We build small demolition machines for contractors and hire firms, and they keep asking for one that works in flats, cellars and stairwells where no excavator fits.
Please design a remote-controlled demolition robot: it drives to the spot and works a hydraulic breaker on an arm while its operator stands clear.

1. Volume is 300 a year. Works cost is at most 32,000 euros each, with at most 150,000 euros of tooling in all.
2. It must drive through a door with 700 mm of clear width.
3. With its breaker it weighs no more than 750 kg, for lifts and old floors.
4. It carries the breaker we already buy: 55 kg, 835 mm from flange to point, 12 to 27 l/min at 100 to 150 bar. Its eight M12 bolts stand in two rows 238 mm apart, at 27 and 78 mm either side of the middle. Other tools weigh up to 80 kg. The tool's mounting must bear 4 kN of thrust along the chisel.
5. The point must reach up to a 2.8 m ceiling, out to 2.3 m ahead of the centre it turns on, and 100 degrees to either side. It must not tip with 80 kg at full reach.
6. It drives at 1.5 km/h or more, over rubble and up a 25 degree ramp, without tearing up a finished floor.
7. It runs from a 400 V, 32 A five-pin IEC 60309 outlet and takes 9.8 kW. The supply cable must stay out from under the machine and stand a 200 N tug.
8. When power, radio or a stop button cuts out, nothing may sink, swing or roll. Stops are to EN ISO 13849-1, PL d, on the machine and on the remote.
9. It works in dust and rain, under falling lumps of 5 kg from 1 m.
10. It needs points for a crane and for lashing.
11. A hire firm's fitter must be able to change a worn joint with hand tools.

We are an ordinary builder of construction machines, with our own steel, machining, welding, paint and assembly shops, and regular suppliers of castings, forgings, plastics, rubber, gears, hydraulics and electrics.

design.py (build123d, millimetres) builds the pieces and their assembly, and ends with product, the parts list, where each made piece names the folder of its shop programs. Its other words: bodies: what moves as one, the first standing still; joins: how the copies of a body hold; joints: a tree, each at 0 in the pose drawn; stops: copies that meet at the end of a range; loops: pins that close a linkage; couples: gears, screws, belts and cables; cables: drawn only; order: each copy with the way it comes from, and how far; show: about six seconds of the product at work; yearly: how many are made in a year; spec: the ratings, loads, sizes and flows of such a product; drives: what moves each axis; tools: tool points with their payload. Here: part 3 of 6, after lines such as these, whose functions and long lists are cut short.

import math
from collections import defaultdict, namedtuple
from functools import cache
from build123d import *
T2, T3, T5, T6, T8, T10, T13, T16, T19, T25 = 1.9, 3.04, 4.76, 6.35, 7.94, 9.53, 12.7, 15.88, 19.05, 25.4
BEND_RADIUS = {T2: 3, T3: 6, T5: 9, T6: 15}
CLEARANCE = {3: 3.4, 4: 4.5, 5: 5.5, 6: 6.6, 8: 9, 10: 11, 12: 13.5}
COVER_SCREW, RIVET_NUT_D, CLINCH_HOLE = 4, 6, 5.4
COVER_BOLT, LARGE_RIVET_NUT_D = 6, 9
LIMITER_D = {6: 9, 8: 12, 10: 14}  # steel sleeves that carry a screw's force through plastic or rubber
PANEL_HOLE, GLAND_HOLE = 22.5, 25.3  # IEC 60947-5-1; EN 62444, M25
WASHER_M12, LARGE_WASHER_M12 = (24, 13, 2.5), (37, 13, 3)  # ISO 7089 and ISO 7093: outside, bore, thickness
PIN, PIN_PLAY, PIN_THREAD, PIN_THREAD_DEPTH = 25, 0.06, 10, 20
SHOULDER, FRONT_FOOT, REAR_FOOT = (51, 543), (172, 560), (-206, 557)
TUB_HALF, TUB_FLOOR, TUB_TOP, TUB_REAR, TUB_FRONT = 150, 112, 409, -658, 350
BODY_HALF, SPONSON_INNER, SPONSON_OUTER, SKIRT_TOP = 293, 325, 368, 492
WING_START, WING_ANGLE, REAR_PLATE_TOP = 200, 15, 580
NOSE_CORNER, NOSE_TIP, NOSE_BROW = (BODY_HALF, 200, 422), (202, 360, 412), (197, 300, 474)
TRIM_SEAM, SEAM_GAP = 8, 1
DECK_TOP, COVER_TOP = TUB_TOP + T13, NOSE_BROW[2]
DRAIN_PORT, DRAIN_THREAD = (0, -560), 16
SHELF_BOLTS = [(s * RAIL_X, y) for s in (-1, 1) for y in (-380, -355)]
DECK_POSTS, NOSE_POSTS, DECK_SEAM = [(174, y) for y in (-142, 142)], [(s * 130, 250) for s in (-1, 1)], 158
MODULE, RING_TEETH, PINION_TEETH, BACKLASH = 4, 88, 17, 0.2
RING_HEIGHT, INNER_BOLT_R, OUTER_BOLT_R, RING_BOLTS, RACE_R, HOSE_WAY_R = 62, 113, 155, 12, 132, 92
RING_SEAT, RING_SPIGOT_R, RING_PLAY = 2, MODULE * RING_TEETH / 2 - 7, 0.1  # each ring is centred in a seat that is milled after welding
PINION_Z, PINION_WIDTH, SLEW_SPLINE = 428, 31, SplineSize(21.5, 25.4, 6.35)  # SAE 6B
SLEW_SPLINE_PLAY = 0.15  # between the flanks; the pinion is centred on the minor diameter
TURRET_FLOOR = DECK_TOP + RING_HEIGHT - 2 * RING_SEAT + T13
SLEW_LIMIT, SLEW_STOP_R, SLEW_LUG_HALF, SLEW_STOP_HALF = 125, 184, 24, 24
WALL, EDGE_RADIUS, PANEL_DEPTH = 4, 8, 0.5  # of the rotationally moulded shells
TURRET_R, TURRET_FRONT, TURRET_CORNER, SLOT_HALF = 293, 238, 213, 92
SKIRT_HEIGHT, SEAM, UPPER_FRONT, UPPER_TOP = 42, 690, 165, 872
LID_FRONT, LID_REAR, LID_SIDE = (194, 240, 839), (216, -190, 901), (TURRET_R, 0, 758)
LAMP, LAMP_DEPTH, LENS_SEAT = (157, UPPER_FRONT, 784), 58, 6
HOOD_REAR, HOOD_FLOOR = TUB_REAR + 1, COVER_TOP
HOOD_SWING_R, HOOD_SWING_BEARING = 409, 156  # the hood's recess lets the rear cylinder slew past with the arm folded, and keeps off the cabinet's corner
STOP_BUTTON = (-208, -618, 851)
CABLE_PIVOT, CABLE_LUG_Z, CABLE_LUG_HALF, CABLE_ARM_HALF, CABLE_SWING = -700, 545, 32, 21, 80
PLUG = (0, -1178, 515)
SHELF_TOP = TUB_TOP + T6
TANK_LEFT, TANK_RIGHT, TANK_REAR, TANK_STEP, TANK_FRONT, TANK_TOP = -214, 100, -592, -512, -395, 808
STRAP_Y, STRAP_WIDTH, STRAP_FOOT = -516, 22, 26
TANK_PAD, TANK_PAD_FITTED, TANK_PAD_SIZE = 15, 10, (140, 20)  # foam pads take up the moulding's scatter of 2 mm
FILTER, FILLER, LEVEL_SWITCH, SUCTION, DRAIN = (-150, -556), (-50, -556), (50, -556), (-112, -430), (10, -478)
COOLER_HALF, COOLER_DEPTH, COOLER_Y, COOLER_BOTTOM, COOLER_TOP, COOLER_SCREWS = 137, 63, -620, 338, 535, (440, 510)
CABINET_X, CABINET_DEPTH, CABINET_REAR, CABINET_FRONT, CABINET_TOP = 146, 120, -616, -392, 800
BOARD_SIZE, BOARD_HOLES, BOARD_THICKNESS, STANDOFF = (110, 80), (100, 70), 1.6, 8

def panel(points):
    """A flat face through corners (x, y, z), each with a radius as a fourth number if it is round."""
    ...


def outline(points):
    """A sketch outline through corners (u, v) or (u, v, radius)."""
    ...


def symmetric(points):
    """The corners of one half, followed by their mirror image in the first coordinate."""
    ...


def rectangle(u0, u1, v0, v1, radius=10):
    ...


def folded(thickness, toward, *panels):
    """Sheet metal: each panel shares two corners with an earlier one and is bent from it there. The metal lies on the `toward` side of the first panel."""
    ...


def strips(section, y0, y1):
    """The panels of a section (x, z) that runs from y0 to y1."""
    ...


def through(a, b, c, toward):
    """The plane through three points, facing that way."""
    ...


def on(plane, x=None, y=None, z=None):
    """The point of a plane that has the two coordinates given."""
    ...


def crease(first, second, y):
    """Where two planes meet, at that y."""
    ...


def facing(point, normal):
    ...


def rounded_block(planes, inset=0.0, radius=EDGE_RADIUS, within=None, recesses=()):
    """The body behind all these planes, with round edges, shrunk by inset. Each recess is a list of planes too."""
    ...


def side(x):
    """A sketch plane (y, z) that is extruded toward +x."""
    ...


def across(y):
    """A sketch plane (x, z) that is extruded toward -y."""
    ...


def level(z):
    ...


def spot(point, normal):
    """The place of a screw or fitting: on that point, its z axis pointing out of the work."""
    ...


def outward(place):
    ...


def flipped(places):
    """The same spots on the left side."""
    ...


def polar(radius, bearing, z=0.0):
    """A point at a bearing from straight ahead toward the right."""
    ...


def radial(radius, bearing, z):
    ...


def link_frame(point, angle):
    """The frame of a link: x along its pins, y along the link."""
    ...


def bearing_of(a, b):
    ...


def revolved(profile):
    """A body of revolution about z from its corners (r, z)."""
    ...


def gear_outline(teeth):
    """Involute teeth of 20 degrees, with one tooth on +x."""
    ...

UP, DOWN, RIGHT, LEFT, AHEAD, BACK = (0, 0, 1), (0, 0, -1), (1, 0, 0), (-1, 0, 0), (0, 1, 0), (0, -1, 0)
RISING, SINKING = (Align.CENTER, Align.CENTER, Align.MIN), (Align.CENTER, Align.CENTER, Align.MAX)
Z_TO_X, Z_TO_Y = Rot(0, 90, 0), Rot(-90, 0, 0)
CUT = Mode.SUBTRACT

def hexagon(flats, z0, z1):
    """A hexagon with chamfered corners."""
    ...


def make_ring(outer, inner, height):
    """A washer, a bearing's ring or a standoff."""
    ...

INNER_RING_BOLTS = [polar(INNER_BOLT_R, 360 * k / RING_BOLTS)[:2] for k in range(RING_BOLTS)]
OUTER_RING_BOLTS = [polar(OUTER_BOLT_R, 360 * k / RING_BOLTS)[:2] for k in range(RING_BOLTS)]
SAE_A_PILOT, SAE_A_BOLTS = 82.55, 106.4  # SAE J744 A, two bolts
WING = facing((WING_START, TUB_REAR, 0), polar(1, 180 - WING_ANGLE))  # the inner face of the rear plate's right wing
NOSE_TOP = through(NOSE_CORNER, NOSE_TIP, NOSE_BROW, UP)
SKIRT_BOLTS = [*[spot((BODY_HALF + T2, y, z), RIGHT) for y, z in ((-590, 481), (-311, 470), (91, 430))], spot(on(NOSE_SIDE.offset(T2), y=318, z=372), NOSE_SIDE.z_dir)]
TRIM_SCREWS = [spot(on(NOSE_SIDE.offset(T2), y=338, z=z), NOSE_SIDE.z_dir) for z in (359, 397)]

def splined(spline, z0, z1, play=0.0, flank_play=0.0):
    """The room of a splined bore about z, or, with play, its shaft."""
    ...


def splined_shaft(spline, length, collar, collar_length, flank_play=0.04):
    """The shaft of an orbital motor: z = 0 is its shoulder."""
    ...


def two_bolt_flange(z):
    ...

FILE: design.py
# ======== Slew drive

@cache
def make_inner_slew_ring():
    r = RACE_R - RING_PLAY / 2
    with BuildPart() as part:
        add(revolved([(HOSE_WAY_R + 4, 0), (r, 0), (r, 22), (RACE_R + 5, 22), (RACE_R + 5, 32), (r, 32), (r, RING_HEIGHT - 9), (HOSE_WAY_R + 4, RING_HEIGHT - 9)]))
        with Locations(*[spot((x, y, 0), DOWN) for x, y in INNER_RING_BOLTS]):
            Hole(12 / 2, 26)
    return part.part


@cache
def make_outer_slew_ring():
    with BuildPart() as part:
        with BuildSketch(level(10)):
            add(gear_outline(RING_TEETH))
        extrude(amount=32)
        with Locations((0, 0, 10)):
            Cylinder(RING_SPIGOT_R - RING_PLAY / 2, RING_HEIGHT - 10, align=RISING)
        add(revolved([(0, 0), (RACE_R, 0), (RACE_R, 21.9), (RACE_R + 5.1, 21.9), (RACE_R + 5.1, 32.1), (RACE_R, 32.1), (RACE_R, RING_HEIGHT), (0, RING_HEIGHT)]), mode=CUT)
        with Locations(*[(x, y, RING_HEIGHT) for x, y in OUTER_RING_BOLTS]):
            Hole(12 / 2, 26)
    return part.part


@cache
def make_pinion():
    with BuildPart() as part:
        with BuildSketch():
            teeth = gear_outline(PINION_TEETH)
            add(teeth.fillet_2d(1.8, [v for v in teeth.vertices() if math.hypot(v.X, v.Y) < MODULE * (PINION_TEETH / 2 - 1.2)]))
        extrude(amount=PINION_WIDTH)
        add(splined(SLEW_SPLINE, 0, PINION_WIDTH), mode=CUT)
    return part.part


SLEW_MOTOR_LENGTH = 190  # with its brake


@cache
def make_slew_motor():
    with BuildPart() as part:
        extrude(two_bolt_flange(0), amount=-14)
        add(revolved([(0, 6), (SAE_A_PILOT / 2, 6), (SAE_A_PILOT / 2, -14), (36, -14), (36, -55), (45, -65), (45, 5 - SLEW_MOTOR_LENGTH), (40, -SLEW_MOTOR_LENGTH), (0, -SLEW_MOTOR_LENGTH)]))
        with Locations((0, 0, 6)):
            Hole(15.05, 40)
    return part.part


@cache
def make_slew_shaft():
    return splined_shaft(SLEW_SPLINE, PINION_WIDTH - 1, 30, PINION_Z - TUB_TOP + 33.9, SLEW_SPLINE_PLAY)


# ======== Turret

SHELL_BOLTS = [spot(polar(234, bearing, TURRET_FLOOR + WALL), UP) for bearing in (62, 100, 150)]
ARM_VALVE_BOLTS = [spot((x, y, TURRET_FLOOR + 12), UP) for x in (152, 180) for y in (-102, 102)]
BRACKET_X = -204
LOOM_SLOT, HOSE_SLOT, SLOT_SIZE = (-56, 519), (104, 515), (56, 26)
FLOOR_SLOT_X, FLOOR_SLOT, FLOOR_LINES = 77, (90, 28), (-27, 0, 27)  # hoses and the loom rise through two plugged slots, so that no rubble falls into the tub
RING_SEAT_INNER = RACE_R - 6
GREASE_PUMP = Pos(130, 134, TURRET_FLOOR)
GREASE_PUMP_BOLTS = [GREASE_PUMP * Pos(s * 30, 0, 6) for s in (-1, 1)]

def turret_floor_blank():
    with BuildPart() as part:
        with BuildSketch(level(TURRET_FLOOR)):
            Circle(245)
            with Locations((0, 305)):
                Rectangle(400, 200, mode=CUT)
            with Locations((-FLOOR_SLOT_X, 0), (FLOOR_SLOT_X, 0)):
                SlotOverall(*FLOOR_SLOT, rotation=90, mode=CUT)
            with Locations(*OUTER_RING_BOLTS):
                Circle(CLEARANCE[12] / 2, mode=CUT)
        extrude(amount=-T13)
        for places, d in ((SHELL_BOLTS + flipped(SHELL_BOLTS) + GREASE_PUMP_BOLTS, 6), (ARM_VALVE_BOLTS, 8)):
            with Locations(*places):
                Hole(d / 2, 30)
    return part.part


@cache
def make_turret_floor():
    with BuildPart() as part:
        add(turret_floor_blank())
        with Locations((0, 0, TURRET_FLOOR - T13)):
            add(make_ring(2 * RING_SPIGOT_R, 2 * RING_SEAT_INNER, RING_SEAT), mode=CUT)
    return part.part


@cache
def make_floor_grommet(*bores):
    """It plugs a slot in the turret's floor round the lines."""
    with BuildPart() as part:
        for z, depth, lip in ((0, 3, 2.5), (-T13, T13, 0), (-T13 - 2, 2, 1.5)):
            with BuildSketch(level(z)):
                SlotOverall(*[size + 2 * lip for size in FLOOR_SLOT], rotation=90)
                for y, d in zip(FLOOR_LINES, bores):
                    with Locations((0, y)):
                        Circle(d / 2, mode=CUT)
            extrude(amount=depth)
    return part.part


LIFTING_EYE, POST_FOOT, POST_FLANGE_TOP = (157, -187, 880), -156, 860
POST_PLANE = through(LIFTING_EYE, (0, *LIFTING_EYE[1:]), (0, POST_FOOT, TURRET_FLOOR), BACK)


@cache
def make_right_lifting_post():
    """An angle that takes the machine's weight from the turret's floor to an eye above the shell; for hoisting, the lid over it is unscrewed.
    Its fold leans outward and ends beside the eye, so that no bend relief cuts into the web."""
    (x, _, z), foot = LIFTING_EYE, TURRET_FLOOR + 0.5
    web = lambda x, z, *radius: (*on(POST_PLANE, x=x, z=z), *radius)
    fold = [web(x + 13, foot), web(x + 21 + BEND_RADIUS[T6], POST_FLANGE_TOP)]
    flange = through(*fold, Vector(fold[0]) + Vector(AHEAD), RIGHT)
    with BuildPart() as part:
        add(folded(T6, BACK, [web(104, foot), *fold, web(x + 19, POST_FLANGE_TOP), web(x + 19, z + 19, 18), web(x - 19, z + 19, 18), web(x - 19, 845)],
                   [*fold, (*on(flange, y=fold[1][1] + 48, z=POST_FLANGE_TOP - 15), 10), on(flange, y=POST_FOOT + 40, z=foot)]))
        with Locations(spot(LIFTING_EYE, -POST_PLANE.z_dir)):
            Hole(8, T6)
    return part.part


@cache
def make_left_lifting_post():
    return mirror(make_right_lifting_post(), Plane.YZ)


@cache
def make_turret_cheek():
    with BuildPart() as part:
        with BuildSketch(side(0)):
            add(outline([(-234, TURRET_FLOOR), (-243, 591, 31), (-176, 591, 40), (-110, 570, 60), (60, 578, 60), (150, 592, 40), (204, 592, 30), (204, TURRET_FLOOR)]))
            with Locations(SHOULDER, FRONT_FOOT, REAR_FOOT):
                Circle(PIN / 2, mode=CUT)
            with Locations(LOOM_SLOT, HOSE_SLOT):
                SlotOverall(*SLOT_SIZE, mode=CUT)  # looms and hoses cross here
        extrude(amount=T8)
    return part.part


@cache
def make_slot_grommet():
    """It lines a slot in the cheek."""
    with BuildPart() as part:
        for x, depth, lip in ((-2, 2, 2), (0, T8, 0), (T8, 2, 2)):
            with BuildSketch(side(x)):
                SlotOverall(*[size + 2 * lip for size in SLOT_SIZE])
                SlotOverall(*[size - 3 for size in SLOT_SIZE], mode=CUT)
            extrude(amount=depth)
    return part.part


ARM_VALVE_X, ARM_VALVE_TOP, SECTION = 158, 620, 28


@cache
def make_arm_valve():
    base = TURRET_FLOOR + 16
    with BuildPart() as part:
        with Locations((ARM_VALVE_X, 0, base)):
            Box(74, 176, ARM_VALVE_TOP - base - 8, align=RISING)
            with GridLocations(0, SECTION, 1, 6):
                Box(80, SECTION - 3, ARM_VALVE_TOP - base, align=RISING)
        with Locations(*[(168, s * 99, TURRET_FLOOR) for s in (-1, 1)]):
            Box(46, 26, 12, align=RISING)
        with Locations(*[(168, s * 88, TURRET_FLOOR) for s in (-1, 1)]):
            Box(46, 6, 60, align=RISING)
        with Locations(*[spot((ARM_VALVE_X + 40, SECTION * (k - 2.5), z), RIGHT) for k in range(6) for z in (555, 595)]):
            Cylinder(13, 14, align=RISING)  # pilot solenoids
        with Locations(*ARM_VALVE_BOLTS):
            Hole(CLEARANCE[8] / 2, 12)
    return part.part


@cache
def make_grease_pump():
    with BuildPart() as part:
        with BuildSketch():
            RectangleRounded(76, 40, 8)
        extrude(amount=6)
        Box(40, 40, 50, align=RISING)
        Cylinder(19, 170, align=RISING)  # cartridge
        with Locations((-30, 0, 6), (30, 0, 6)):
            Hole(CLEARANCE[6] / 2, 6)
    return part.part


LID_TOP = through(LID_FRONT, LID_REAR, (0, *LID_FRONT[1:]), UP)
LID_SLOPE = through(LID_FRONT, LID_REAR, LID_SIDE, UP)
FACET_END = math.degrees(math.atan2(TURRET_CORNER, TURRET_FRONT) + math.acos(TURRET_R / math.hypot(TURRET_CORNER, TURRET_FRONT)))
FACET = facing(polar(TURRET_R, FACET_END), polar(1, FACET_END))
Cut = namedtuple("Cut", "plane corners depth")  # an opening that is routed in a moulding, from its plane inward


def routed(cuts):
    return [Solid.extrude(cut.plane.location * outline(cut.corners), cut.plane.z_dir * -cut.depth) for cut in cuts]


def drum(skirt):
    """The core of a turret shell: the outer face less the radius of its edges."""
    r, low = TURRET_R - EDGE_RADIUS, TURRET_FLOOR + SKIRT_HEIGHT + EDGE_RADIUS * math.tan(math.pi / 8)
    plan = Face(Wire([Edge.make_three_point_arc(polar(r, FACET_END), polar(r, 120), polar(r, 180)), *Wire.make_polygon([polar(r, 180), (0, 400, 0), polar(r / math.cos(math.radians(FACET_END - 20)), 20), polar(r, FACET_END)], close=False).edges()]))
    if not skirt:
        return Solid.extrude(Pos(0, 0, low) * plan, (0, 0, 500))
    profile = lambda bearing: panel([polar(*p) for p in ((0, bearing, low - 60), (r - 60, bearing, low - 60), (r, bearing, low), (r, bearing, low + 500), (0, bearing, low + 500))])
    return Solid.revolve(profile(180), 180 - FACET_END, Axis.Z).fuse(Solid.extrude(profile(FACET_END), Vector(polar(400, FACET_END - 90)))).clean()


def lower_shell_body(inset=0.0):
    planes = [facing((SLOT_HALF, 0, 0), LEFT), facing((0, TURRET_FRONT, 0), AHEAD), facing((0, TURRET_FRONT, TURRET_FLOOR + SKIRT_HEIGHT), (0, 1, -1)), facing((0, 0, TURRET_FLOOR), DOWN), level(SEAM)]
    return rounded_block(planes, inset, within=drum(True))


def label_field():
    """A sunk panel in the upper shell's round wall."""
    with BuildPart() as field:
        with BuildSketch(Plane(polar(200, 127), x_dir=polar(1, 37), z_dir=polar(1, 127))):
            add(outline([(113, 702, 10), (106, 790, 20), (30, 850, 30), (-115, 850, 10), (-115, 702, 10)]))
        extrude(amount=100)
        Cylinder(TURRET_R - PANEL_DEPTH, 2000, mode=CUT)
    return field.part


def upper_shell_body(inset=0.0):
    planes = [facing((SLOT_HALF, 0, 0), LEFT), facing((0, UPPER_FRONT, 0), AHEAD), facing((0, 0, SEAM), DOWN), level(UPPER_TOP), LID_TOP, LID_SLOPE]
    return rounded_block(planes, inset, within=drum(False)) if inset else rounded_block(planes, within=drum(False)).cut(label_field()).solid()


def from_below(z, corners, depth=12):
    return Cut(Plane((0, 0, z), x_dir=RIGHT, z_dir=DOWN), [(p[0], -p[1], *p[2:]) for p in corners], depth)


def from_slot(corners):
    return Cut(Plane((SLOT_HALF, 0, 0), x_dir=BACK, z_dir=LEFT), [(-p[0], *p[1:]) for p in corners], 12)


LOWER_SHELL_CUTS = [from_below(TURRET_FLOOR, [(70, 168, 10), (165, 168, 20), (219, 60, 60), (219, -58, 60), (178, -167, 8), (104, -167, 6), (104, -184, 6), (70, -184, 10)]),
                    Cut(level(SEAM), [(70, 168, 10), (214, 168, 20), (268, 60, 100), (268, -70, 100), (170, -218, 40), (104, -218, 10), (104, -184, 6), (70, -184, 10)], 12),
                    from_slot(rectangle(-184, 168, TURRET_FLOOR - 10, SEAM + 10))]
UPPER_SHELL_CUTS = [from_below(SEAM, [(70, 134, 10), (235, 134, 20), (268, 50, 100), (268, -70, 100), (188, -200, 20), (70, -200, 10)]),
                    Cut(level(UPPER_TOP), rectangle(LIFTING_EYE[0] - 24, LIFTING_EYE[0] + 24, LIFTING_EYE[1] - 25, LIFTING_EYE[1] + 19, 6), 6),
                    from_slot(rectangle(-200, 134, SEAM - 10, 808))]
SKIRT_CUT = from_below(TURRET_FLOOR, rectangle(106, 134, 198, 220, 6.5), 32)  # in the right shell only
BREATHER_CUT = Cut(side(TURRET_R), [(-12, 502, 6.5), (78, 502, 6.5), (88, 572, 6.5), (34, 572, 6.5)], 62)  # this and the next two in the left shells only
LOWER_VENT_CUT, UPPER_VENT_CUT = (Cut(side(TURRET_R), rectangle(25, 75, low, high, 6.5), 18) for low, high in ((626, 674), (706, 742)))

GUARD_R = TURRET_R + T2
LOWER_GUARD_SCREWS = [radial(GUARD_R, 90, 655), spot(on(FACET.offset(T2), y=165, z=640), FACET.z_dir), spot(on(FACET.offset(T2), y=156, z=672), FACET.z_dir)]
UPPER_GUARD_SCREWS = [radial(GUARD_R, 95.5, 738), radial(GUARD_R, 93.5, 706), spot(on(FACET.offset(T2), y=146, z=712), FACET.z_dir)]
GUARD_BOLT, SHELL_BLANK = spot((143, TURRET_FRONT + T2, 606), AHEAD), radial(GUARD_R, 102, 707)  # the second is a blanking bolt
LID_SCREWS_TOP = [*[spot(on(LID_TOP.offset(T2), x, 110), LID_TOP.z_dir) for x in (120, 170)], *[spot(on(LID_SLOPE.offset(T2), x, y), LID_SLOPE.z_dir) for x, y in ((250, -70), (245, 70))]]
LAMP_STUD = spot(LAMP, AHEAD)


def nut_holes(places, d=RIVET_NUT_D):
    """Holes for the rivet nuts behind a cover's screws."""
    return [p * Pos(0, 0, -T2 - WALL - 2) * Solid.make_cylinder(d / 2, WALL + 2.5) for p in places]


def lower_shell(*openings):
    with BuildPart() as part:
        add(lower_shell_body())
        add([lower_shell_body(WALL), *routed([*LOWER_SHELL_CUTS, *openings]), *nut_holes(LOWER_GUARD_SCREWS), *nut_holes([GUARD_BOLT], LARGE_RIVET_NUT_D)], mode=CUT)
        with Locations(*SHELL_BOLTS):
            Hole(LIMITER_D[6] / 2 + 0.5, WALL)
    return part.part


@cache
def make_right_lower_shell():
    return lower_shell(SKIRT_CUT)


@cache
def make_left_lower_shell():
    return mirror(lower_shell(BREATHER_CUT, LOWER_VENT_CUT), Plane.YZ)


@cache
def make_right_upper_shell():
    with BuildPart() as part:
        add(upper_shell_body())
        add([upper_shell_body(WALL), *routed(UPPER_SHELL_CUTS), *nut_holes(UPPER_GUARD_SCREWS + LID_SCREWS_TOP), *nut_holes([SHELL_BLANK], LARGE_RIVET_NUT_D)], mode=CUT)
        with Locations(LAMP_STUD):
            Hole(LIMITER_D[10] / 2, WALL)
    return part.part


@cache
def make_left_upper_shell():
    with BuildPart() as part:
        add(make_right_upper_shell())
        add(routed([UPPER_VENT_CUT]), mode=CUT)
    return mirror(part.part, Plane.YZ)


def fan_cutter(corners, middle):
    """A cutter that runs toward the slew axis, through corners (bearing, z)."""
    ring = lambda r: Rot(0, 0, -middle) * Wire.make_polygon([(r * math.tan(math.radians(b - middle)), r, z) for b, z in corners])
    return Solid.make_loft([ring(150), ring(340)], ruled=True)


def lid_edge(bearing):
    """Where the lid's slope comes down to the guard."""
    return on(LID_SLOPE, *polar(TURRET_R + 1, bearing)[:2])


LID_EDGE_BEARINGS = (66, 73, 80, 87, 94, 101)


@cache
def make_right_turret_guard():
    front, corner, tangent = (SLOT_HALF, TURRET_FRONT), (TURRET_CORNER, TURRET_FRONT), polar(TURRET_R, FACET_END)[:2]
    with BuildPart() as part:
        add(folded(T2, AHEAD, *[[(*a, 580), (*b, 580), (*b, 800), (*a, 800)] for a, b in ((front, corner), (corner, tangent))]))
        add(Solid.revolve(panel([polar(r, 104, z) for r, z in ((TURRET_R, 580), (GUARD_R, 580), (GUARD_R, 800), (TURRET_R, 800))]), 104 - FACET_END, Axis.Z))
        edge = [(18, 592), (43, 592), (65, 606), (88, 622), (91.5, 630), (94, 655), *[(b, lid_edge(b)[2] - 2) for b in reversed(LID_EDGE_BEARINGS)], (64, 750), (43, 738), (18, 738)]
        add(fan_cutter(edge, 60), mode=Mode.INTERSECT)
        for k in range(3):
            start, end, z = 63 - 2.2 * k, 93 - 2.6 * k, 714 - 40 * k
            add(fan_cutter([(start, z + 11), (start - 1, z - 11), (end - 1.2, z + 11), (end, z + 33)], 75), mode=CUT)  # louvres
        with Locations(*LOWER_GUARD_SCREWS, *UPPER_GUARD_SCREWS):
            Hole(CLEARANCE[COVER_SCREW] / 2, T2 + 0.5)
        with Locations(GUARD_BOLT, spot(on(FACET.offset(T2), y=200, z=702), FACET.z_dir)):
            Hole(CLEARANCE[COVER_BOLT] / 2, T2)
    return part.part


@cache
def make_left_turret_guard():
    return mirror(make_right_turret_guard(), Plane.YZ)


@cache
def make_right_turret_lid():
    x, y = SLOT_HALF - 0.5, LID_FRONT[1]
    inner = [on(LID_TOP, x, y), on(LID_TOP, x, -262)]
    top = [*inner, on(LID_TOP, 146, -256), on(LID_TOP, 206, -199), LID_REAR, LID_FRONT]
    post = [(x, y, 826), (x, y, 741)]
    flange = [*inner, (x, -262, 876), (x, 205, 812, 10), (x, 205, 741), post[1], post[0]]
    with BuildPart() as part:
        add(folded(T2, UP, top, [LID_REAR, LID_FRONT, *[lid_edge(b) for b in LID_EDGE_BEARINGS]], flange, [*post, (x + 19, y, 741), (x + 19, y, 826)]))
        with Locations(*LID_SCREWS_TOP):
            Hole(CLEARANCE[COVER_SCREW] / 2, T2)
    return part.part


@cache
def make_left_turret_lid():
    return mirror(make_right_turret_lid(), Plane.YZ)


@cache
def make_headlight():
    with BuildPart() as part:
        with BuildSketch():
            RectangleRounded(88, 86, 20)
        extrude(amount=LAMP_DEPTH)
        with Locations((0, 0, LAMP_DEPTH)):
            Hole(36, LENS_SEAT)
        Cylinder(10 / 2, 20, align=SINKING)
    return part.part


@cache
def make_headlight_lens():
    with BuildPart() as part:
        add(revolved([(0, 0), (36, 0), (36, 5), (26, 10, 40), (0, 10)]))
    return part.part


# ======== Rear housing, side frames and deck cover

HOOD_FACET = WING.offset(-1)
HOOD_CORNER = on(HOOD_FACET, x=BODY_HALF, z=835)
HOOD_TOP = through((0, HOOD_REAR, 894), (0, -460, 874), (1, -460, 874), UP)
HOOD_SHOULDER = through(HOOD_CORNER, (BODY_HALF, -353, 795), on(HOOD_TOP, 204, -654), UP)
HOOD_FLOOR_CUT = from_below(HOOD_FLOOR, symmetric([(273, -352, 6), (273, -624, 6), (200, -642, 6)]))
LEAD_SLOT, LEAD_SLOT_TOP, LEAD_HEIGHTS = 28, 668, (620, 650)  # open downward, so that the hood lifts off over the leads
HOOD_COOLER_CUT = Cut(across(HOOD_REAR), symmetric([(152, HOOD_FLOOR - 12, 12), (152, 572, 12), (LEAD_SLOT / 2, 572, 6), (LEAD_SLOT / 2, LEAD_SLOT_TOP, 12)]), 24)
GRIP, GRIP_DEPTH, GRIP_DRAFT = [(-588, 1000), (-586, 728), (-567, 690), (-452, 672), (-424, 710), (-420, 1000)], 15, 0.3  # under the side frame it runs out upward, the way that the mould opens


def hood_body(inset=0.0):
    both = lambda *planes: [*planes, *[facing((-p.origin.X, p.origin.Y, p.origin.Z), (-p.z_dir.X, p.z_dir.Y, p.z_dir.Z)) for p in planes]]
    tall = [level(1000), facing((0, 0, 400), DOWN)]
    flanks = both(side(BODY_HALF), HOOD_FACET, HOOD_SHOULDER, facing((BODY_HALF, 0, HOOD_FLOOR + 24), (1, 0, -1)))
    middle = [across(HOOD_REAR), HOOD_TOP, facing((0, 0, HOOD_FLOOR), DOWN), through((0, -460, 874), (0, -362, 812), (1, -362, 812), UP), through((0, -362, 812), (0, -282, 512), (1, -282, 512), AHEAD)]
    lands = [level(891), facing((0, -287, 0), AHEAD)]  # it lies on these on the router
    swing = facing(polar(HOOD_SWING_R, HOOD_SWING_BEARING, CABINET_TOP), polar(1, HOOD_SWING_BEARING, -0.05))
    turret_room = [*tall, through((0, -335, 512), (0, -404, 790), (1, -404, 790), BACK), *both(facing((245, -282, 512), (1, -1, -0.13)), swing), facing((0, -200, 0), AHEAD)]
    arm_room = [*tall, through((0, -345, 636), (0, -552, 884), (1, -552, 884), BACK), *both(facing((74, -450, 0), (1, -0.04, 0))), facing((0, -250, 0), AHEAD)]
    button_room = [*tall, facing(STOP_BUTTON, AHEAD), facing((-181, -618, 0), (1, 0.05, 0)), facing((0, -618, 824), (0, 0.05, -1)), facing((-225, -618, 824), (-0.5, 0.05, -1)), across(-700), facing((-400, 0, 0), LEFT)]
    rear_panel = [*tall, facing((0, HOOD_REAR + 3, 0), AHEAD), *both(facing((76, HOOD_REAR, 712), (1, 1, -0.16))), facing((0, HOOD_REAR, 712), (0, 1, -1)), across(HOOD_REAR - 30)]
    grip = [facing((BODY_HALF - GRIP_DEPTH, 0, 0), LEFT), side(400), *[facing((BODY_HALF, *b), (-GRIP_DRAFT * math.dist(a, b), b[1] - a[1], a[0] - b[0])) for a, b in zip(GRIP, GRIP[1:] + GRIP[:1])]]
    label = rounded_block([facing(HOOD_FACET.offset(-PANEL_DEPTH).origin, -HOOD_FACET.z_dir), facing((260, 0, 0), LEFT), level(742), facing((0, 0, 546), DOWN), side(400), across(-700)], 0, 1)
    body = rounded_block(flanks + middle + lands, inset, recesses=(turret_room, arm_room, button_room, grip, both(*grip)[len(grip):]))
    return body.cut(rounded_block(rear_panel, -inset, 6), *([] if inset else [label, label.mirror(Plane.YZ)])).solid()


HOOD_SCREWS = [*[spot((BODY_HALF + T2, y, z), RIGHT) for y, z in ((-604, 751), (-391, 702), (-349, 602), (-595, 525), (-455, 513), (-312, 509))],
               *[spot(on(HOOD_FACET.offset(T2), x=250, z=z), HOOD_FACET.z_dir) for z in (492, 528)], spot(on(HOOD_SHOULDER.offset(T2), 240, -425), HOOD_SHOULDER.z_dir)]
DECK_HOLE_R = SLEW_STOP_R + T19 + 5
NOSE_SHOULDER = on(NOSE_TOP, x=BODY_HALF, z=COVER_TOP)
NOSE_SCREWS = [spot(on(NOSE_TOP.offset(T2), y=y, z=COVER_TOP - 14), NOSE_TOP.z_dir) for y in (180, 232, 284)]


@cache
def make_hood():
    with BuildPart() as part:
        add(hood_body())
        add([hood_body(WALL), *routed([HOOD_FLOOR_CUT, HOOD_COOLER_CUT]), *nut_holes(HOOD_SCREWS + flipped(HOOD_SCREWS))], mode=CUT)
        with Locations(spot(STOP_BUTTON, BACK)):
            Hole(PANEL_HOLE / 2, WALL)
    return part.part


TRIM_TOP, TRIM_FOOT = [(-278, 512), (NOSE_SHOULDER[1] - 1.5, COVER_TOP)], [(HOOD_CORNER[1], 476), (55, 436)]


def trim_seam(y):
    """The upper and the lower end of a cut across the side trim."""
    return [(BODY_HALF, y, a[1] + (b[1] - a[1]) * (y - a[0]) / (b[0] - a[0])) for a, b in (TRIM_TOP, TRIM_FOOT)]


@cache
def make_right_side_frame():
    x, rear = BODY_HALF, HOOD_CORNER[1]
    shoulder, wrap = [HOOD_CORNER, (x, -353, 795)], [(x, rear, 542), (x, *TRIM_FOOT[0])]
    flank = [*shoulder, (x, *TRIM_TOP[0], 6), *trim_seam(TRIM_SEAM - SEAM_GAP), *wrap[::-1], (x, -338, 519, 20), (x, -405, 690, 40), (x, rear, 743)]
    ridge = [crease(HOOD_SHOULDER, HOOD_TOP, y) for y in (-654, -462)]
    with BuildPart() as part:
        add(folded(T2, RIGHT, flank, [*shoulder, *ridge[::-1]], [*ridge, (*on(HOOD_TOP, 105, -462), 10), (*on(HOOD_TOP, 105, -654), 5)],
                   [*wrap, (*on(HOOD_FACET, x=236, z=476), 4), (*on(HOOD_FACET, x=240, z=542), 10)]))
        with Locations(*SKIRT_BOLTS[:2]):
            Hole(CLEARANCE[8] / 2, T2)
        with Locations(*HOOD_SCREWS):
            Hole(CLEARANCE[COVER_SCREW] / 2, T2)
    return part.part


@cache
def make_left_side_frame():
    return mirror(make_right_side_frame(), Plane.YZ)


@cache
def make_right_nose_trim():
    x = BODY_HALF
    nose = [(x, NOSE_CORNER[1], 378), (x, NOSE_CORNER[1], NOSE_CORNER[2])]
    flank = [*trim_seam(TRIM_SEAM)[::-1], (x, *TRIM_TOP[1]), (x, NOSE_CORNER[1] - 6, NOSE_CORNER[2] + 4), *nose[::-1], (x, 142, 379), (x, 128, 400, 20), (x, *TRIM_FOOT[1], 30)]
    brow = [tuple(Vector(NOSE_CORNER) + (Vector(NOSE_TIP) - Vector(NOSE_CORNER)) * 0.03), NOSE_TIP]
    with BuildPart() as part:
        add(folded(T2, RIGHT, flank, [*nose, *brow, (*NOSE_TIP[:2], 332, 5)], [*brow, NOSE_BROW, on(NOSE_TOP, x=x - 1, z=COVER_TOP)]))
        with Locations(*SKIRT_BOLTS[2:]):
            Hole(CLEARANCE[8] / 2, T2)
        with Locations(*NOSE_SCREWS, *TRIM_SCREWS):
            Hole(CLEARANCE[COVER_SCREW] / 2, T2)
    return part.part


@cache
def make_left_nose_trim():
    return mirror(make_right_nose_trim(), Plane.YZ)


@cache
def make_hood_grommet():
    """It slides into the hood's slot from below, and stands on the rear plate."""
    with BuildPart() as part:
        for y, depth, lip in ((HOOD_REAR, 4, 3), (HOOD_REAR + WALL, WALL, 0), (HOOD_REAR + WALL + 2, 2, 3)):
            with BuildSketch(across(y)):
                add(outline(symmetric([(LEAD_SLOT / 2 + lip, REAR_PLATE_TOP), (LEAD_SLOT / 2 + lip, LEAD_SLOT_TOP + lip, 12 + lip)])))
                with Locations(*[(0, z) for z in LEAD_HEIGHTS]):
                    Circle(8.5, mode=CUT)
            extrude(amount=depth)
    return part.part


@cache
def make_deck_cover():
    """The right half, which is turned over for the left; z = 0 is its middle. It draws out sideways from under the turret."""
    x, y = SEAM_GAP / 2, DECK_SEAM - SEAM_GAP
    with BuildPart() as part:
        with BuildSketch():
            add(outline([(x, -340), (190, -340, 10), (246, -284), (BODY_HALF - 1, -284), (BODY_HALF - 1, NOSE_SHOULDER[1] - 2), (on(NOSE_TOP, y=y, z=COVER_TOP)[0] - 2, y), (x, y)]))
            Circle(DECK_HOLE_R, mode=CUT)
            with Locations(*DECK_POSTS):
                Circle(CLEARANCE[6] / 2, mode=CUT)
        extrude(amount=T2 / 2, both=True)
    return part.part


@cache
def make_nose_cover():
    """It comes off by itself, over the slew pinion and the chassis' valves."""
    z, half = COVER_TOP, NOSE_BROW[0] - 2
    fold = [on(NOSE_TOP, y=y, z=z) for y in (DECK_SEAM, NOSE_BROW[1] - 8)]
    flange = [*fold, on(NOSE_TOP, y=NOSE_BROW[1] + 10, z=z - 28), on(NOSE_TOP, y=NOSE_SHOULDER[1] + 45, z=z - 28)]
    brow, chin = (half, NOSE_BROW[1] + 2, z), (half, NOSE_TIP[1] + 2, NOSE_TIP[2])
    with BuildPart() as part:
        add(folded(T2, DOWN, symmetric([*fold, brow]), flange, [(-p[0], *p[1:]) for p in flange], symmetric([brow, chin]), symmetric([chin, (half, chin[1], 345, 6)])))
        with Locations((0, 0, z)):
            Hole(DECK_HOLE_R, T2)
        with Locations(*[(x, y, z) for x, y in NOSE_POSTS]):
            Hole(CLEARANCE[6] / 2, T2)
        add(nut_holes(NOSE_SCREWS + flipped(NOSE_SCREWS)), mode=CUT)
    return part.part


@cache
def make_stop_button():
    with BuildPart() as part:
        add(revolved([(0, 26), (17, 26, 4), (17, 16), (10, 14), (10, 8), (15, 8), (15, 0), (11, 0), (11, -46), (0, -46)]))
    return part.part


# ======== Cable arm

WASHER_THICKNESS = LARGE_WASHER_M12[2]
CABLE_SHOE_Z, CABLE_ARM_OUTER = CABLE_LUG_Z + T19 + WASHER_THICKNESS, CABLE_ARM_HALF + T3
CABLE_ARM_TOP, CABLE_ARM_UNDER = [(-778, 658), (-936, 702), (-1152, 690)], [(-760, 578), (-935, 655)]  # the top: under the cap
CABLE_UNDER_FRAME = link_frame(CABLE_ARM_UNDER[1], bearing_of(*CABLE_ARM_UNDER[::-1]))
AERIAL, SIGNAL_LAMP = (CABLE_UNDER_FRAME * spot((0, y, 0), DOWN) for y in (140, 52))
CAP_SCREWS, MIDDLE_SPACER, ARM_SPACER_D, ARM_SPACER_THREAD = [(-796, 650), (-1137, 678)], (-870, 652), 10, 14  # the site cable's mesh grip hangs on the spacer at the tip
LEAD_D, LEAD_Z, LEAD_BEND, SADDLE_ANGLE = 16, 673, 128, 22  # the lead runs level from its clamp, and over a saddle to the plug
CLAMP_Y, CLAMP_SIZE, CLAMP_PITCH, CLAMP_PLATE = -950, (33, 30, 42), 26, 5  # DIN 3015, group 2
LEAD_X, SADDLE_CREST = CLAMP_SIZE[0] / 2 - CABLE_ARM_HALF, PLUG[1] + LEAD_BEND
CLAMP_SCREWS = [spot((-CABLE_ARM_OUTER, CLAMP_Y, LEAD_Z + s * CLAMP_PITCH / 2), LEFT) for s in (-1, 1)]
DISC_SPRING, DISC_FITTED = (25, 12.2, 1.5), 1.75  # DIN 2093 A25, 2.05 high when free. Set so, they press with 2.2 kN, and the arm swings at 30 N


@cache
def make_cable_lug():
    with BuildPart() as part:
        with BuildSketch(level(CABLE_LUG_Z)):
            add(outline(symmetric([(CABLE_LUG_HALF, TUB_REAR - T6), (CABLE_LUG_HALF, CABLE_PIVOT - 24, 4)])))
            with Locations((0, CABLE_PIVOT)):
                Circle(12.2 / 2, mode=CUT)
        extrude(amount=T19)
    return part.part


@cache
def make_lug_cheek():
    """It braces the lug, and its horn ends the arm's swing."""
    swing, plate, top = math.radians(CABLE_SWING), TUB_REAR - T6, CABLE_LUG_Z + T19
    horn = CABLE_PIVOT + (CABLE_ARM_OUTER - CABLE_LUG_HALF * math.cos(swing)) / math.sin(swing)
    with BuildPart() as part:
        with BuildSketch(side(0)):
            add(outline([(plate, 532), (plate, REAR_PLATE_TOP), (horn, REAR_PLATE_TOP, 3), (horn, top, 2), (CABLE_PIVOT - 20, top, 3), (CABLE_PIVOT - 20, CABLE_LUG_Z + 7, 5)]))
        extrude(amount=T6)
    return part.part


@cache
def make_cable_shoe():
    with BuildPart() as part:
        with BuildSketch(level(CABLE_SHOE_Z)):
            add(outline(symmetric([(CABLE_ARM_HALF, CABLE_PIVOT + 22, 4), (CABLE_ARM_HALF, -745)])))
            with Locations((0, CABLE_PIVOT)):
                Circle(12.2 / 2, mode=CUT)
        extrude(amount=T6)
    return part.part


@cache
def make_cable_arm_side():
    top, tip = [(y, z - BEND_RADIUS[T2]) for y, z in CABLE_ARM_TOP], CABLE_ARM_TOP[-1][0]
    with BuildPart() as part:
        with BuildSketch(side(0)):
            add(outline([(CABLE_PIVOT + 18, CABLE_SHOE_Z), (CABLE_PIVOT + 18, 600, 8), (-730, 620, 10), *top, (tip, 651, 4), (-937, 651, 30), (-745, CABLE_SHOE_Z)]))
            with Locations(*CAP_SCREWS, MIDDLE_SPACER, *[tuple(place.position)[1:] for place in CLAMP_SCREWS], (-753, 606)):
                Circle(CLEARANCE[6] / 2, mode=CUT)
            for middle, slant in (((-1046, 682), 3), ((-856, 665), -15)):
                with Locations(middle):
                    SlotOverall(44, 7, slant, mode=CUT)  # for cable ties
        extrude(amount=T3)
    return part.part


@cache
def make_cable_arm_top():
    """A cap over the lead, with an ear for each screw."""
    rear, knee, tip = CABLE_ARM_TOP
    flanges = [[rear, knee, (-934, 692), (-812, 657, 4), (-802, 639, 6), (-784, 637, 6)], [knee, tip, (-1151, 668, 4), (-1126, 668, 6), (-1116, 683, 4), (-937, 692)]]
    with BuildPart() as part:
        add(folded(T2, UP, *[symmetric([(CABLE_ARM_OUTER, *a), (CABLE_ARM_OUTER, *b)]) for a, b in ((knee, tip), (rear, knee))], *[[(s * CABLE_ARM_OUTER, *p) for p in flange] for s in (-1, 1) for flange in flanges]))
        with Locations(*[spot((0, *point), RIGHT) for point in CAP_SCREWS]):
            Hole(CLEARANCE[6] / 2)
    return part.part


@cache
def make_cable_arm_floor():
    with BuildPart() as part:
        with BuildSketch():
            add(outline(symmetric([(CABLE_ARM_HALF, 4), (CABLE_ARM_HALF, 180)])))
            with Locations((0, 140), (0, 52)):
                Circle(8 / 2, mode=CUT)
        extrude(amount=T10)
    return part.part


@cache
def make_lead_rest():
    """A saddle between the arm's sides, which leads the mains lead down at eight diameters' radius."""
    top = LEAD_Z - LEAD_D / 2
    section = panel(symmetric([(CABLE_ARM_HALF, SADDLE_CREST, top), (CABLE_ARM_HALF, SADDLE_CREST, top - T3)]))
    with BuildPart() as part:
        extrude(section, 40, AHEAD)
        revolve(section, Axis((0, SADDLE_CREST, LEAD_Z - LEAD_BEND), RIGHT), SADDLE_ANGLE)
    return part.part


@cache
def make_arm_spacer():
    with BuildPart() as part:
        Cylinder(ARM_SPACER_D / 2, 2 * CABLE_ARM_HALF)
        Hole(5 / 2)
        with Locations(*[spot((0, 0, s * CABLE_ARM_HALF), (0, 0, s)) for s in (-1, 1)]):
            Hole(6 / 2, ARM_SPACER_THREAD)
    return part.part


def clamp_block(thickness, screw_hole):
    """A layer of the lead's clamp: z runs along its screws, y along the lead."""
    with BuildPart() as part:
        with BuildSketch():
            RectangleRounded(CLAMP_SIZE[2], CLAMP_SIZE[1], 3)
            with GridLocations(CLAMP_PITCH, 0, 2, 1):
                Circle(screw_hole / 2, mode=CUT)
        extrude(amount=thickness)
    return part.part


@cache
def make_clamp_half():
    with BuildPart() as part:
        add(clamp_block(CLAMP_SIZE[0] / 2, CLEARANCE[6]))
        with Locations(Z_TO_Y):
            Hole(LEAD_D / 2)
    return part.part


@cache
def make_disc_spring():
    """As set; its rim stands on z = 0."""
    outer, inner, thickness = DISC_SPRING
    with BuildPart() as part:
        add(revolved([(outer / 2, 0), (outer / 2, thickness), (inner / 2, DISC_FITTED), (inner / 2, DISC_FITTED - thickness)]))
    return part.part


@cache
def make_aerial():
    with BuildPart() as part:
        add(revolved([(0, -T10), (8 / 2, -T10), (8 / 2, 0), (18, 0), (18, 5), (35, 5), (35, 22, 6), (0, 22)]))
    return part.part


@cache
def make_signal_lamp():
    with BuildPart() as part:
        Box(36, 64, 18, align=RISING)
        fillet(part.edges().group_by(Axis.Z)[-1], 6)
        Cylinder(8 / 2, T10, align=SINKING)
    return part.part


@cache
def make_plug():
    """IEC 60309, five pins; z = 0 is the top of its cable gland."""
    with BuildPart() as part:
        add(revolved([(0, -26), (16, -26), (16, -36), (26, -37), (26, -95), (29, -104), (34, -106), (34, -122), (28.2, -122), (28.2, -160), (25, -160), (25, -124), (0, -124)]))
        with Locations((0, 0, -124)), PolarLocations(14, 5):
            Cylinder(3, 30, align=SINKING)
        with Locations((-27, 0, -86)):
            Box(8, 14, 30)  # catch for the socket's lid
    return part.part


@cache
def make_plug_gland():
    with BuildPart() as part:
        add(revolved([(8.5, 0), (22, 0), (25, -26), (8.5, -26)]))
    return part.part


# ======== Tank and electrics

STRAP_LEFT, STRAP_RIGHT, STRAP_TOP = TANK_LEFT - TANK_PAD_FITTED, TANK_RIGHT + TANK_PAD_FITTED, TANK_TOP + TANK_PAD_FITTED
TANK_MIDDLE, TANK_STOP_HEIGHT = (TANK_LEFT + TANK_RIGHT) / 2, 32
TANK_PADS = [Plane(point, x_dir=along, z_dir=way).location for point, along, way in (
    ((TANK_MIDDLE, STRAP_Y, TANK_TOP), RIGHT, UP), ((TANK_LEFT, STRAP_Y, 700), UP, LEFT), ((TANK_RIGHT, STRAP_Y, 540), UP, RIGHT),
    *[((TANK_MIDDLE, y, SHELF_TOP + 20), RIGHT, way) for y, way in ((TANK_STEP, BACK), (TANK_FRONT, AHEAD))])]
STRAP_BOLTS = [spot((x, STRAP_Y, SHELF_TOP + T2), UP) for x in (STRAP_LEFT - T2 - 15, STRAP_RIGHT + T2 + 15)]
CABINET_ROW = CABINET_X + 70
CABINET_BOLTS = [spot((CABINET_ROW, y, SHELF_TOP + T2), UP) for y in (-600, -410)]
CABINET_CABLES = [spot((CABINET_ROW, y, SHELF_TOP + T2), UP) for y in (-569, -539, -509)]
MOTOR_GLAND, MAINS_GLAND = spot((CABINET_ROW, -471, SHELF_TOP + T2), UP), spot((CABINET_X, -595, 655), LEFT)

@cache
def make_shelf():
    with BuildPart() as part:
        with BuildSketch(level(TUB_TOP)):
            add(outline([(-252, TANK_STEP - 20, 8), (CABINET_X, TANK_STEP - 20, 8), (CABINET_X, CABINET_REAR, 5), (CABINET_X + CABINET_DEPTH, CABINET_REAR, 8), (CABINET_X + CABINET_DEPTH, -342, 8), (-252, -342, 8)]))
            with Locations(*SHELF_BOLTS):
                Circle(CLEARANCE[10] / 2, mode=CUT)
            with Locations(SUCTION, DRAIN):
                Circle(24, mode=CUT)
            with Locations((CABINET_ROW, -518)):
                RectangleRounded(42, 138, 15, mode=CUT)
        extrude(amount=T6)
        with Locations(*STRAP_BOLTS, *CABINET_BOLTS):
            Hole(6 / 2, 10)
    return part.part


FILTER_CUT = Cut(level(TANK_TOP), rectangle(FILTER[0] - 20, FILTER[0] + 20, FILTER[1] - 20, FILTER[1] + 20, 20), 6)
TANK_PORTS = [spot((*FILLER, TANK_TOP), UP), spot((*LEVEL_SWITCH, TANK_TOP), UP), spot((*SUCTION, SHELF_TOP), DOWN), spot((*DRAIN, SHELF_TOP), DOWN), spot((TANK_LEFT, -560, 740), LEFT)]
TANK_PORT_D = 25


def tank_body(inset=0.0):
    planes = [side(TANK_RIGHT), facing((TANK_LEFT, 0, 0), LEFT), across(TANK_REAR), facing((0, TANK_FRONT, 0), AHEAD), level(TANK_TOP), facing((0, 0, SHELF_TOP), DOWN), facing((0, TANK_FRONT, 672), (0, 1.2, 1))]
    cooler = [facing((0, TANK_STEP, 0), AHEAD), level(COOLER_TOP + 12), side(400), facing((-400, 0, 0), LEFT), across(-700), facing((0, 0, 300), DOWN)]
    return rounded_block(planes, inset, recesses=[cooler])


@cache
def make_tank():
    with BuildPart() as part:
        add(tank_body())
        add([tank_body(WALL), *routed([FILTER_CUT])], mode=CUT)
        with Locations(*TANK_PORTS):
            Hole(TANK_PORT_D / 2, WALL)
    return part.part


@cache
def make_tank_stop():
    """One stands before the tank and one behind it."""
    with BuildPart() as part:
        with BuildSketch(across(0)):
            with Locations((TANK_MIDDLE, SHELF_TOP)):
                add(outline(symmetric([(90, 0), (90, TANK_STOP_HEIGHT, 8)])))
        extrude(amount=T3)
    return part.part


@cache
def make_tank_pad():
    """As the strap or a stop squeezes it."""
    with BuildPart() as part:
        Box(*TANK_PAD_SIZE, TANK_PAD_FITTED, align=RISING)
    return part.part


@cache
def make_tank_strap():
    section = [(STRAP_LEFT - STRAP_FOOT, SHELF_TOP), (STRAP_LEFT, SHELF_TOP), (STRAP_LEFT, STRAP_TOP), (STRAP_RIGHT, STRAP_TOP), (STRAP_RIGHT, SHELF_TOP), (STRAP_RIGHT + STRAP_FOOT, SHELF_TOP)]
    panels = strips(section, STRAP_Y - STRAP_WIDTH / 2, STRAP_Y + STRAP_WIDTH / 2)
    with BuildPart() as part:
        add(folded(T2, UP, *[panels[k] for k in (2, 1, 3, 0, 4)]))
        with Locations(*STRAP_BOLTS):
            Hole(CLEARANCE[6] / 2, T2)
    return part.part


@cache
def make_return_filter():
    with BuildPart() as part:
        add(revolved([(0, 42), (24, 42, 5), (24, 4), (27, 4), (27, 0), (19.5, 0), (19.5, -170), (0, -170)]))
    return part.part


def tank_fitting(outside, inside, bore=0):
    """Spin-welded into the tank's wall; outside is its profile beyond the flange."""
    with BuildPart() as part:
        add(revolved([(bore / 2, -inside), (TANK_PORT_D / 2, -inside), (TANK_PORT_D / 2, 0), (20, 0), (20, 4), *outside, (bore / 2, outside[-1][1])]))
    return part.part


@cache
def make_filler():
    return tank_fitting([(14, 4), (14, 16), (22, 16), (22, 38)], WALL)


@cache
def make_level_switch():
    return tank_fitting([(12, 4), (12, 20)], 120)


STUB_LENGTH = 42


@cache
def make_hose_stub(d):
    """With a bead, and room behind it for the hose's clamp."""
    r = d / 2
    return tank_fitting([(r, 4), (r, STUB_LENGTH - 6), (r + 1, STUB_LENGTH - 6), (r - 0.5, STUB_LENGTH)], WALL, d - 5)


@cache
def make_sight_glass():
    return tank_fitting([(16, 4), (12, 8)], WALL)


DRAIN_PORT_HEIGHT = 45


@cache
def make_drain_port():
    """The tank's drain hose ends on it; its plug is reached from below."""
    with BuildPart() as part:
        add(hexagon(22, 0, 12))
        add(revolved([(0, -T6), (DRAIN_THREAD / 2, -T6), (DRAIN_THREAD / 2, 12), (6.5, 12), (6.5, DRAIN_PORT_HEIGHT), (0, DRAIN_PORT_HEIGHT)]))
        with BuildSketch(level(-T6)):
            RegularPolygon(3, 6, major_radius=False)
        extrude(amount=5, mode=CUT)
    return part.part


CABINET_WALL = CABINET_X + T2
Device = namedtuple("Device", "y z width height depth")
SWITCHGEAR = {"Circuit breaker": Device(-590, 556, 45, 97, 97), "Contactor": Device(-541, 556, 45, 85, 107), "Soft starter": Device(-492, 556, 45, 140, 114), "Power supply": Device(-431, 556, 62, 124, 117),
              "Terminal block": Device(-543, 657, 52, 48, 47), "Safety relay": Device(-485, 738, 22.5, 99, 114), "Motor monitor": Device(-460, 738, 22.5, 90, 108), "Radio": Device(-421, 738, 45, 90, 60)}
BASE_BOARD = Pos(CABINET_X + STANDOFF, -556, 748) * Rot(0, 90, 90)
BOARD_SCREWS = [(sx * BOARD_HOLES[0] / 2, sy * BOARD_HOLES[1] / 2) for sx in (-1, 1) for sy in (-1, 1)]
CABINET_LID_SCREWS = [spot((CABINET_X + CABINET_DEPTH - 9, y, z), (0, s, 0)) for y, s in ((CABINET_REAR - T2, -1), (CABINET_FRONT + T2, 1)) for z in (476, 740)]
CABINET_ENTRIES = [spot((CABINET_X, y, 660), LEFT) for y in (-481, -425)]
LID_GAP, LID_FOAM = 3.3, 5
LID_X = CABINET_X + CABINET_DEPTH + LID_GAP
EARTH_STUDS = [Plane((x, -591, 452), x_dir=AHEAD, z_dir=way).location for x, way in ((CABINET_X, RIGHT), (LID_X + T2, LEFT))]  # in the cabinet and in its lid; x points along the lead
EARTH_BEARINGS = {"chassis": -45, "lid": -5, "motor": 35, "mains": 110}  # each lead has its own terminal on the cabinet's stud
SWITCHGEAR_FOOT = 5


def switchgear_screws(name):
    y, z, _, height, _ = SWITCHGEAR[name]
    return [spot((CABINET_X, y, z + s * (height / 2 - 8)), LEFT) for s in (-1, 1)]


@cache
def make_cabinet():
    """Floor, back and top; the sides are welded in all round, so that it is tight against dust and spray."""
    section = [(CABINET_X + CABINET_DEPTH, SHELF_TOP), (CABINET_X, SHELF_TOP), (CABINET_X, CABINET_TOP), (CABINET_X + CABINET_DEPTH, CABINET_TOP)]
    floor, back, top = strips(section, CABINET_REAR, CABINET_FRONT)
    with BuildPart() as part:
        add(folded(T2, RIGHT, back, floor, top))
        for places, d in (([p for name in SWITCHGEAR for p in switchgear_screws(name)], CLINCH_HOLE), (CABINET_BOLTS, CLEARANCE[6]), (CABINET_CABLES + CABINET_ENTRIES, PANEL_HOLE),
                          ([MOTOR_GLAND, MAINS_GLAND], GLAND_HOLE), (EARTH_STUDS[:1], 6)):
            with Locations(*places):
                Hole(d / 2, T2)
        with Locations(*[BASE_BOARD * Pos(x, y, T2 - STANDOFF) for x, y in BOARD_SCREWS]):
            Hole(4.2 / 2, T2)
    return part.part


@cache
def make_cabinet_side():
    low, high, rim, corner = SHELF_TOP + T2, CABINET_TOP - T2, CABINET_X + CABINET_DEPTH, BEND_RADIUS[T2]
    with BuildPart() as part:
        with BuildSketch(across(0)):
            add(outline([(CABINET_WALL, low, corner), (rim, low), (rim, high), (CABINET_WALL, high, corner)]))
            with Locations(*[(place.position.X, place.position.Z) for place in CABINET_LID_SCREWS[:2]]):
                Circle(RIVET_NUT_D / 2, mode=CUT)
        extrude(amount=T2)
    return part.part


@cache
def make_cabinet_lid():
    x, z0, z1 = LID_X, SHELF_TOP, CABINET_TOP
    with BuildPart() as part:
        add(folded(T2, RIGHT, *[[(*a, z0), (*b, z0), (*b, z1), (*a, z1)] for a, b in (((x, CABINET_REAR), (x, CABINET_FRONT)), *[((x, y), (x - 20, y)) for y in (CABINET_REAR, CABINET_FRONT)])]))
        with Locations(*CABINET_LID_SCREWS):
            Hole(CLEARANCE[COVER_SCREW] / 2, T2)
        with Locations(EARTH_STUDS[1]):
            Hole(6 / 2, T2)
    return part.part


@cache
def make_cabinet_seal():
    """Stuck inside the lid; the cabinet's edges squeeze it by a third."""
    with BuildPart() as part:
        with BuildSketch(side(LID_X - LID_FOAM)):
            with Locations(((CABINET_REAR + CABINET_FRONT) / 2, (SHELF_TOP + CABINET_TOP) / 2)):
                Rectangle(CABINET_FRONT - CABINET_REAR, CABINET_TOP - SHELF_TOP)
                Rectangle(CABINET_FRONT - CABINET_REAR - 16, CABINET_TOP - SHELF_TOP - 16, mode=CUT)
        extrude(amount=LID_FOAM)
    return part.part


@cache
def make_switchgear(name):
    y, z, width, height, depth = SWITCHGEAR[name]
    with BuildPart() as part:
        with BuildSketch(side(CABINET_WALL)):
            with Locations((y, z)):
                Rectangle(width, height)
        extrude(amount=depth * 0.7)
        with BuildSketch(side(CABINET_WALL)):
            with Locations((y, z)):
                Rectangle(width, 45)
        extrude(amount=depth)
        with Locations(*[spot((CABINET_WALL + depth, y, place.position.Z), RIGHT) for place in switchgear_screws(name)]):
            CounterBoreHole(CLEARANCE[4] / 2, 5, depth - SWITCHGEAR_FOOT, depth)
    return part.part


@cache
def make_control_board():
    with BuildPart() as part:
        with BuildSketch():
            RectangleRounded(*BOARD_SIZE, 3)
            with Locations(*BOARD_SCREWS):
                Circle(3.2 / 2, mode=CUT)
        extrude(amount=BOARD_THICKNESS)
    return part.part


BOX_SIZE, BOX_ROOM, BOX_DEPTH, BOX_LID, BOX_WALL, BOX_BOSS = (160, 100), (130, 90), 46, 20, 4, 6
BOX_FRAME = Pos(BRACKET_X + T5, 0, 625) * Rot(0, 90, 90)  # z = 0 is the box's back
TURRET_BOARD = BOX_FRAME * Pos(0, 0, BOX_WALL + BOX_BOSS)
BOX_CORNERS = [(sx * 73, sy * 41) for sx in (-1, 1) for sy in (-1, 1)]
BOX_FEET, BOX_LID_THREADS = [spot((x, y, 0), DOWN) for x, y in BOX_CORNERS], [Pos(x, y, BOX_DEPTH) for x, y in BOX_CORNERS]
BOX_GLANDS = {name: spot((25 * k, -BOX_SIZE[1] / 2, 30), BACK) for k, name in enumerate(("paste", "right light", "supply", "valves", "left light"), -2)}
GASKET_GROOVE, GASKET_CORD = 2.4, 3


@cache
def make_board_bracket():
    """It is welded upright on the turret's floor."""
    half, top = BOX_SIZE[0] / 2 + 2, BOX_FRAME.position.Z + BOX_SIZE[1] / 2 + 2
    with BuildPart() as part:
        with BuildSketch(side(BRACKET_X)):
            add(outline(symmetric([(half - 8, TURRET_FLOOR), (half, top - BOX_SIZE[1]), (half, top, 8)])))
            with Locations(*[tuple((BOX_FRAME * place).position)[1:] for place in BOX_FEET]):
                Circle(CLEARANCE[6] / 2, mode=CUT)
        extrude(amount=T5)
    return part.part


@cache
def make_board_box():
    with BuildPart() as part:
        with BuildSketch():
            RectangleRounded(*BOX_SIZE, 6)
        extrude(amount=BOX_DEPTH)
        with BuildSketch(level(BOX_WALL)):
            RectangleRounded(*BOX_ROOM, 4)
        extrude(amount=BOX_DEPTH, mode=CUT)
        with Locations(*[(x, y, BOX_WALL + BOX_BOSS) for x, y in BOARD_SCREWS]):
            Cylinder(3.5, BOX_BOSS, align=SINKING)
            Hole(3 / 2, 7)
        for places, d, depth in ((BOX_FEET, 6, 12), (BOX_LID_THREADS, 4, 12), (BOX_GLANDS.values(), 16, 6)):
            with Locations(*places):
                Hole(d / 2, depth)
    return part.part


def gasket_band(width):
    with BuildSketch(level(BOX_DEPTH)) as band:
        for way, mode in ((1, Mode.ADD), (-1, CUT)):
            RectangleRounded(*[size + 5 + way * width for size in BOX_ROOM], 6.5 + way * width / 2, mode=mode)
    return band.sketch


@cache
def make_board_box_lid():
    with BuildPart() as part:
        with BuildSketch(level(BOX_DEPTH)):
            RectangleRounded(*BOX_SIZE, 6)
        extrude(amount=BOX_LID)
        with BuildSketch(level(BOX_DEPTH)):
            RectangleRounded(*BOX_ROOM, 4)
        extrude(amount=BOX_LID - BOX_WALL, mode=CUT)
        extrude(gasket_band(GASKET_CORD + 0.4), amount=GASKET_GROOVE, mode=CUT)
        with Locations(*lifted(BOX_LID_THREADS, BOX_LID)):
            Hole(CLEARANCE[4] / 2, BOX_LID)
    return part.part


@cache
def make_board_box_gasket():
    """The box's rim squeezes it by a fifth."""
    with BuildPart() as part:
        with Locations((0, 0, GASKET_GROOVE - GASKET_CORD)):
            add(extrude(gasket_band(GASKET_CORD - 0.8), amount=GASKET_CORD, mode=Mode.PRIVATE))
    return part.part


# ======== Putting it together

PLACES, BODIES, JOINS, JOINTS, STOPS, LOOPS, COUPLES, DRIVES, GROUPS = defaultdict(list), {"chassis": []}, [], [], [], [], [], [], []
HERE, SIDES = Location(), (1, -1)
TRAVEL = {"Washer M12": 24, "Breaker nut": 22, "Holder bolt": 23, "Rivet nut": 14, "Large rivet nut": 14, "Sheet rivet nut": 12, "Clinch nut": 5, "Earth stud": 20, "Ring terminal": 18, "Lock nut M6": 18, "Stud seal": 30, "Bush": 30, "Pin cap": 10, "Expander sleeve": 14, "Grease nipple": 8, "Lock nut M10": 18, "Lock nut M12": 20, "Rod seal": 20, "Wiper": 12, "Gland seal": 15, "Piston seal": 25}


def xyz(point):
    return [round(v, 4) for v in Vector(point)]


class Unit:
    """Pieces that are put together on one bench, step by step. Places and ways are given in the unit's frame."""

    def __init__(self, name, body, frame=HERE):
        self.name, self.body, self.frame, self.steps, self.seats = name, body, frame, [], []

    def at(self, *point):
        return xyz((self.frame * Pos(*point)).position)

    def way(self, direction):
        return xyz(Vector(self.at(*direction)) - self.frame.position)

    def copy(self, piece, place=HERE, body=None):
        PLACES[piece].append(self.frame * place)
        BODIES.setdefault(body or self.body, []).append(name := f"{piece}-{len(PLACES[piece])}")
        return name

    def step(self, copies, way, travel=200, then=None):
        way = Vector(way).normalized()
        self.steps.append({"put": copies, **({"path": [self.way(way * travel), self.way(then)]} if then else {"from": self.way(way), "travel": travel})})
        return copies

    def each(self, piece, places, way=None, body=None, travel=None, then=None, **joined):
        """Copies that come from that way, or each along its own z axis; joined: the kind of join, with the copies that it ties them to."""
        names, batches = [self.copy(piece, place, body) for place in places], defaultdict(list)
        for name, place in zip(names, places):
            batches[tuple(xyz(way or outward(place)))].append(name)
            JOINS.extend([name, other, kind] for kind, others in joined.items() for other in others)
        for direction, batch in batches.items():
            self.step(batch, direction, travel or TRAVEL.get(piece) or (int(piece.split("x")[-1]) + 3 if piece.startswith(("Bolt", "Screw", "Socket screw")) else 150), then)
        return names

    def put(self, piece, place=HERE, way=None, body=None, travel=None, **joined):
        return self.each(piece, [place], way, body, travel, **joined)

    def wind(self, piece, places):
        """Bands that have no straight way in."""
        names = [self.copy(piece, place) for place in places]
        self.steps.append({"put": names, "in_place": "wound"})
        return names

    def press_bushes(self):
        """Once the unit is welded, bored and painted."""
        for seat, faces, nipple in self.seats:
            self.each("Bush", faces, press=seat)
            self.put("Grease nipple", nipple)

    def take(self, unit, way, travel=500):
        GROUPS.append({"group": unit.name, "steps": unit.steps})
        self.step(["@" + unit.name], way, travel)


def ends(point, half):
    """The two spots on a pin's axis (y, z), facing out."""
    return [spot((s * half, *point), (s, 0, 0)) for s in SIDES]


def lifted(places, height):
    return [place * Pos(0, 0, height) for place in places]


def behind(places, thickness):
    """Where the nuts sit, behind a wall of that thickness."""
    return [place * Pos(0, 0, -thickness) * Rot(180, 0, 0) for place in places]
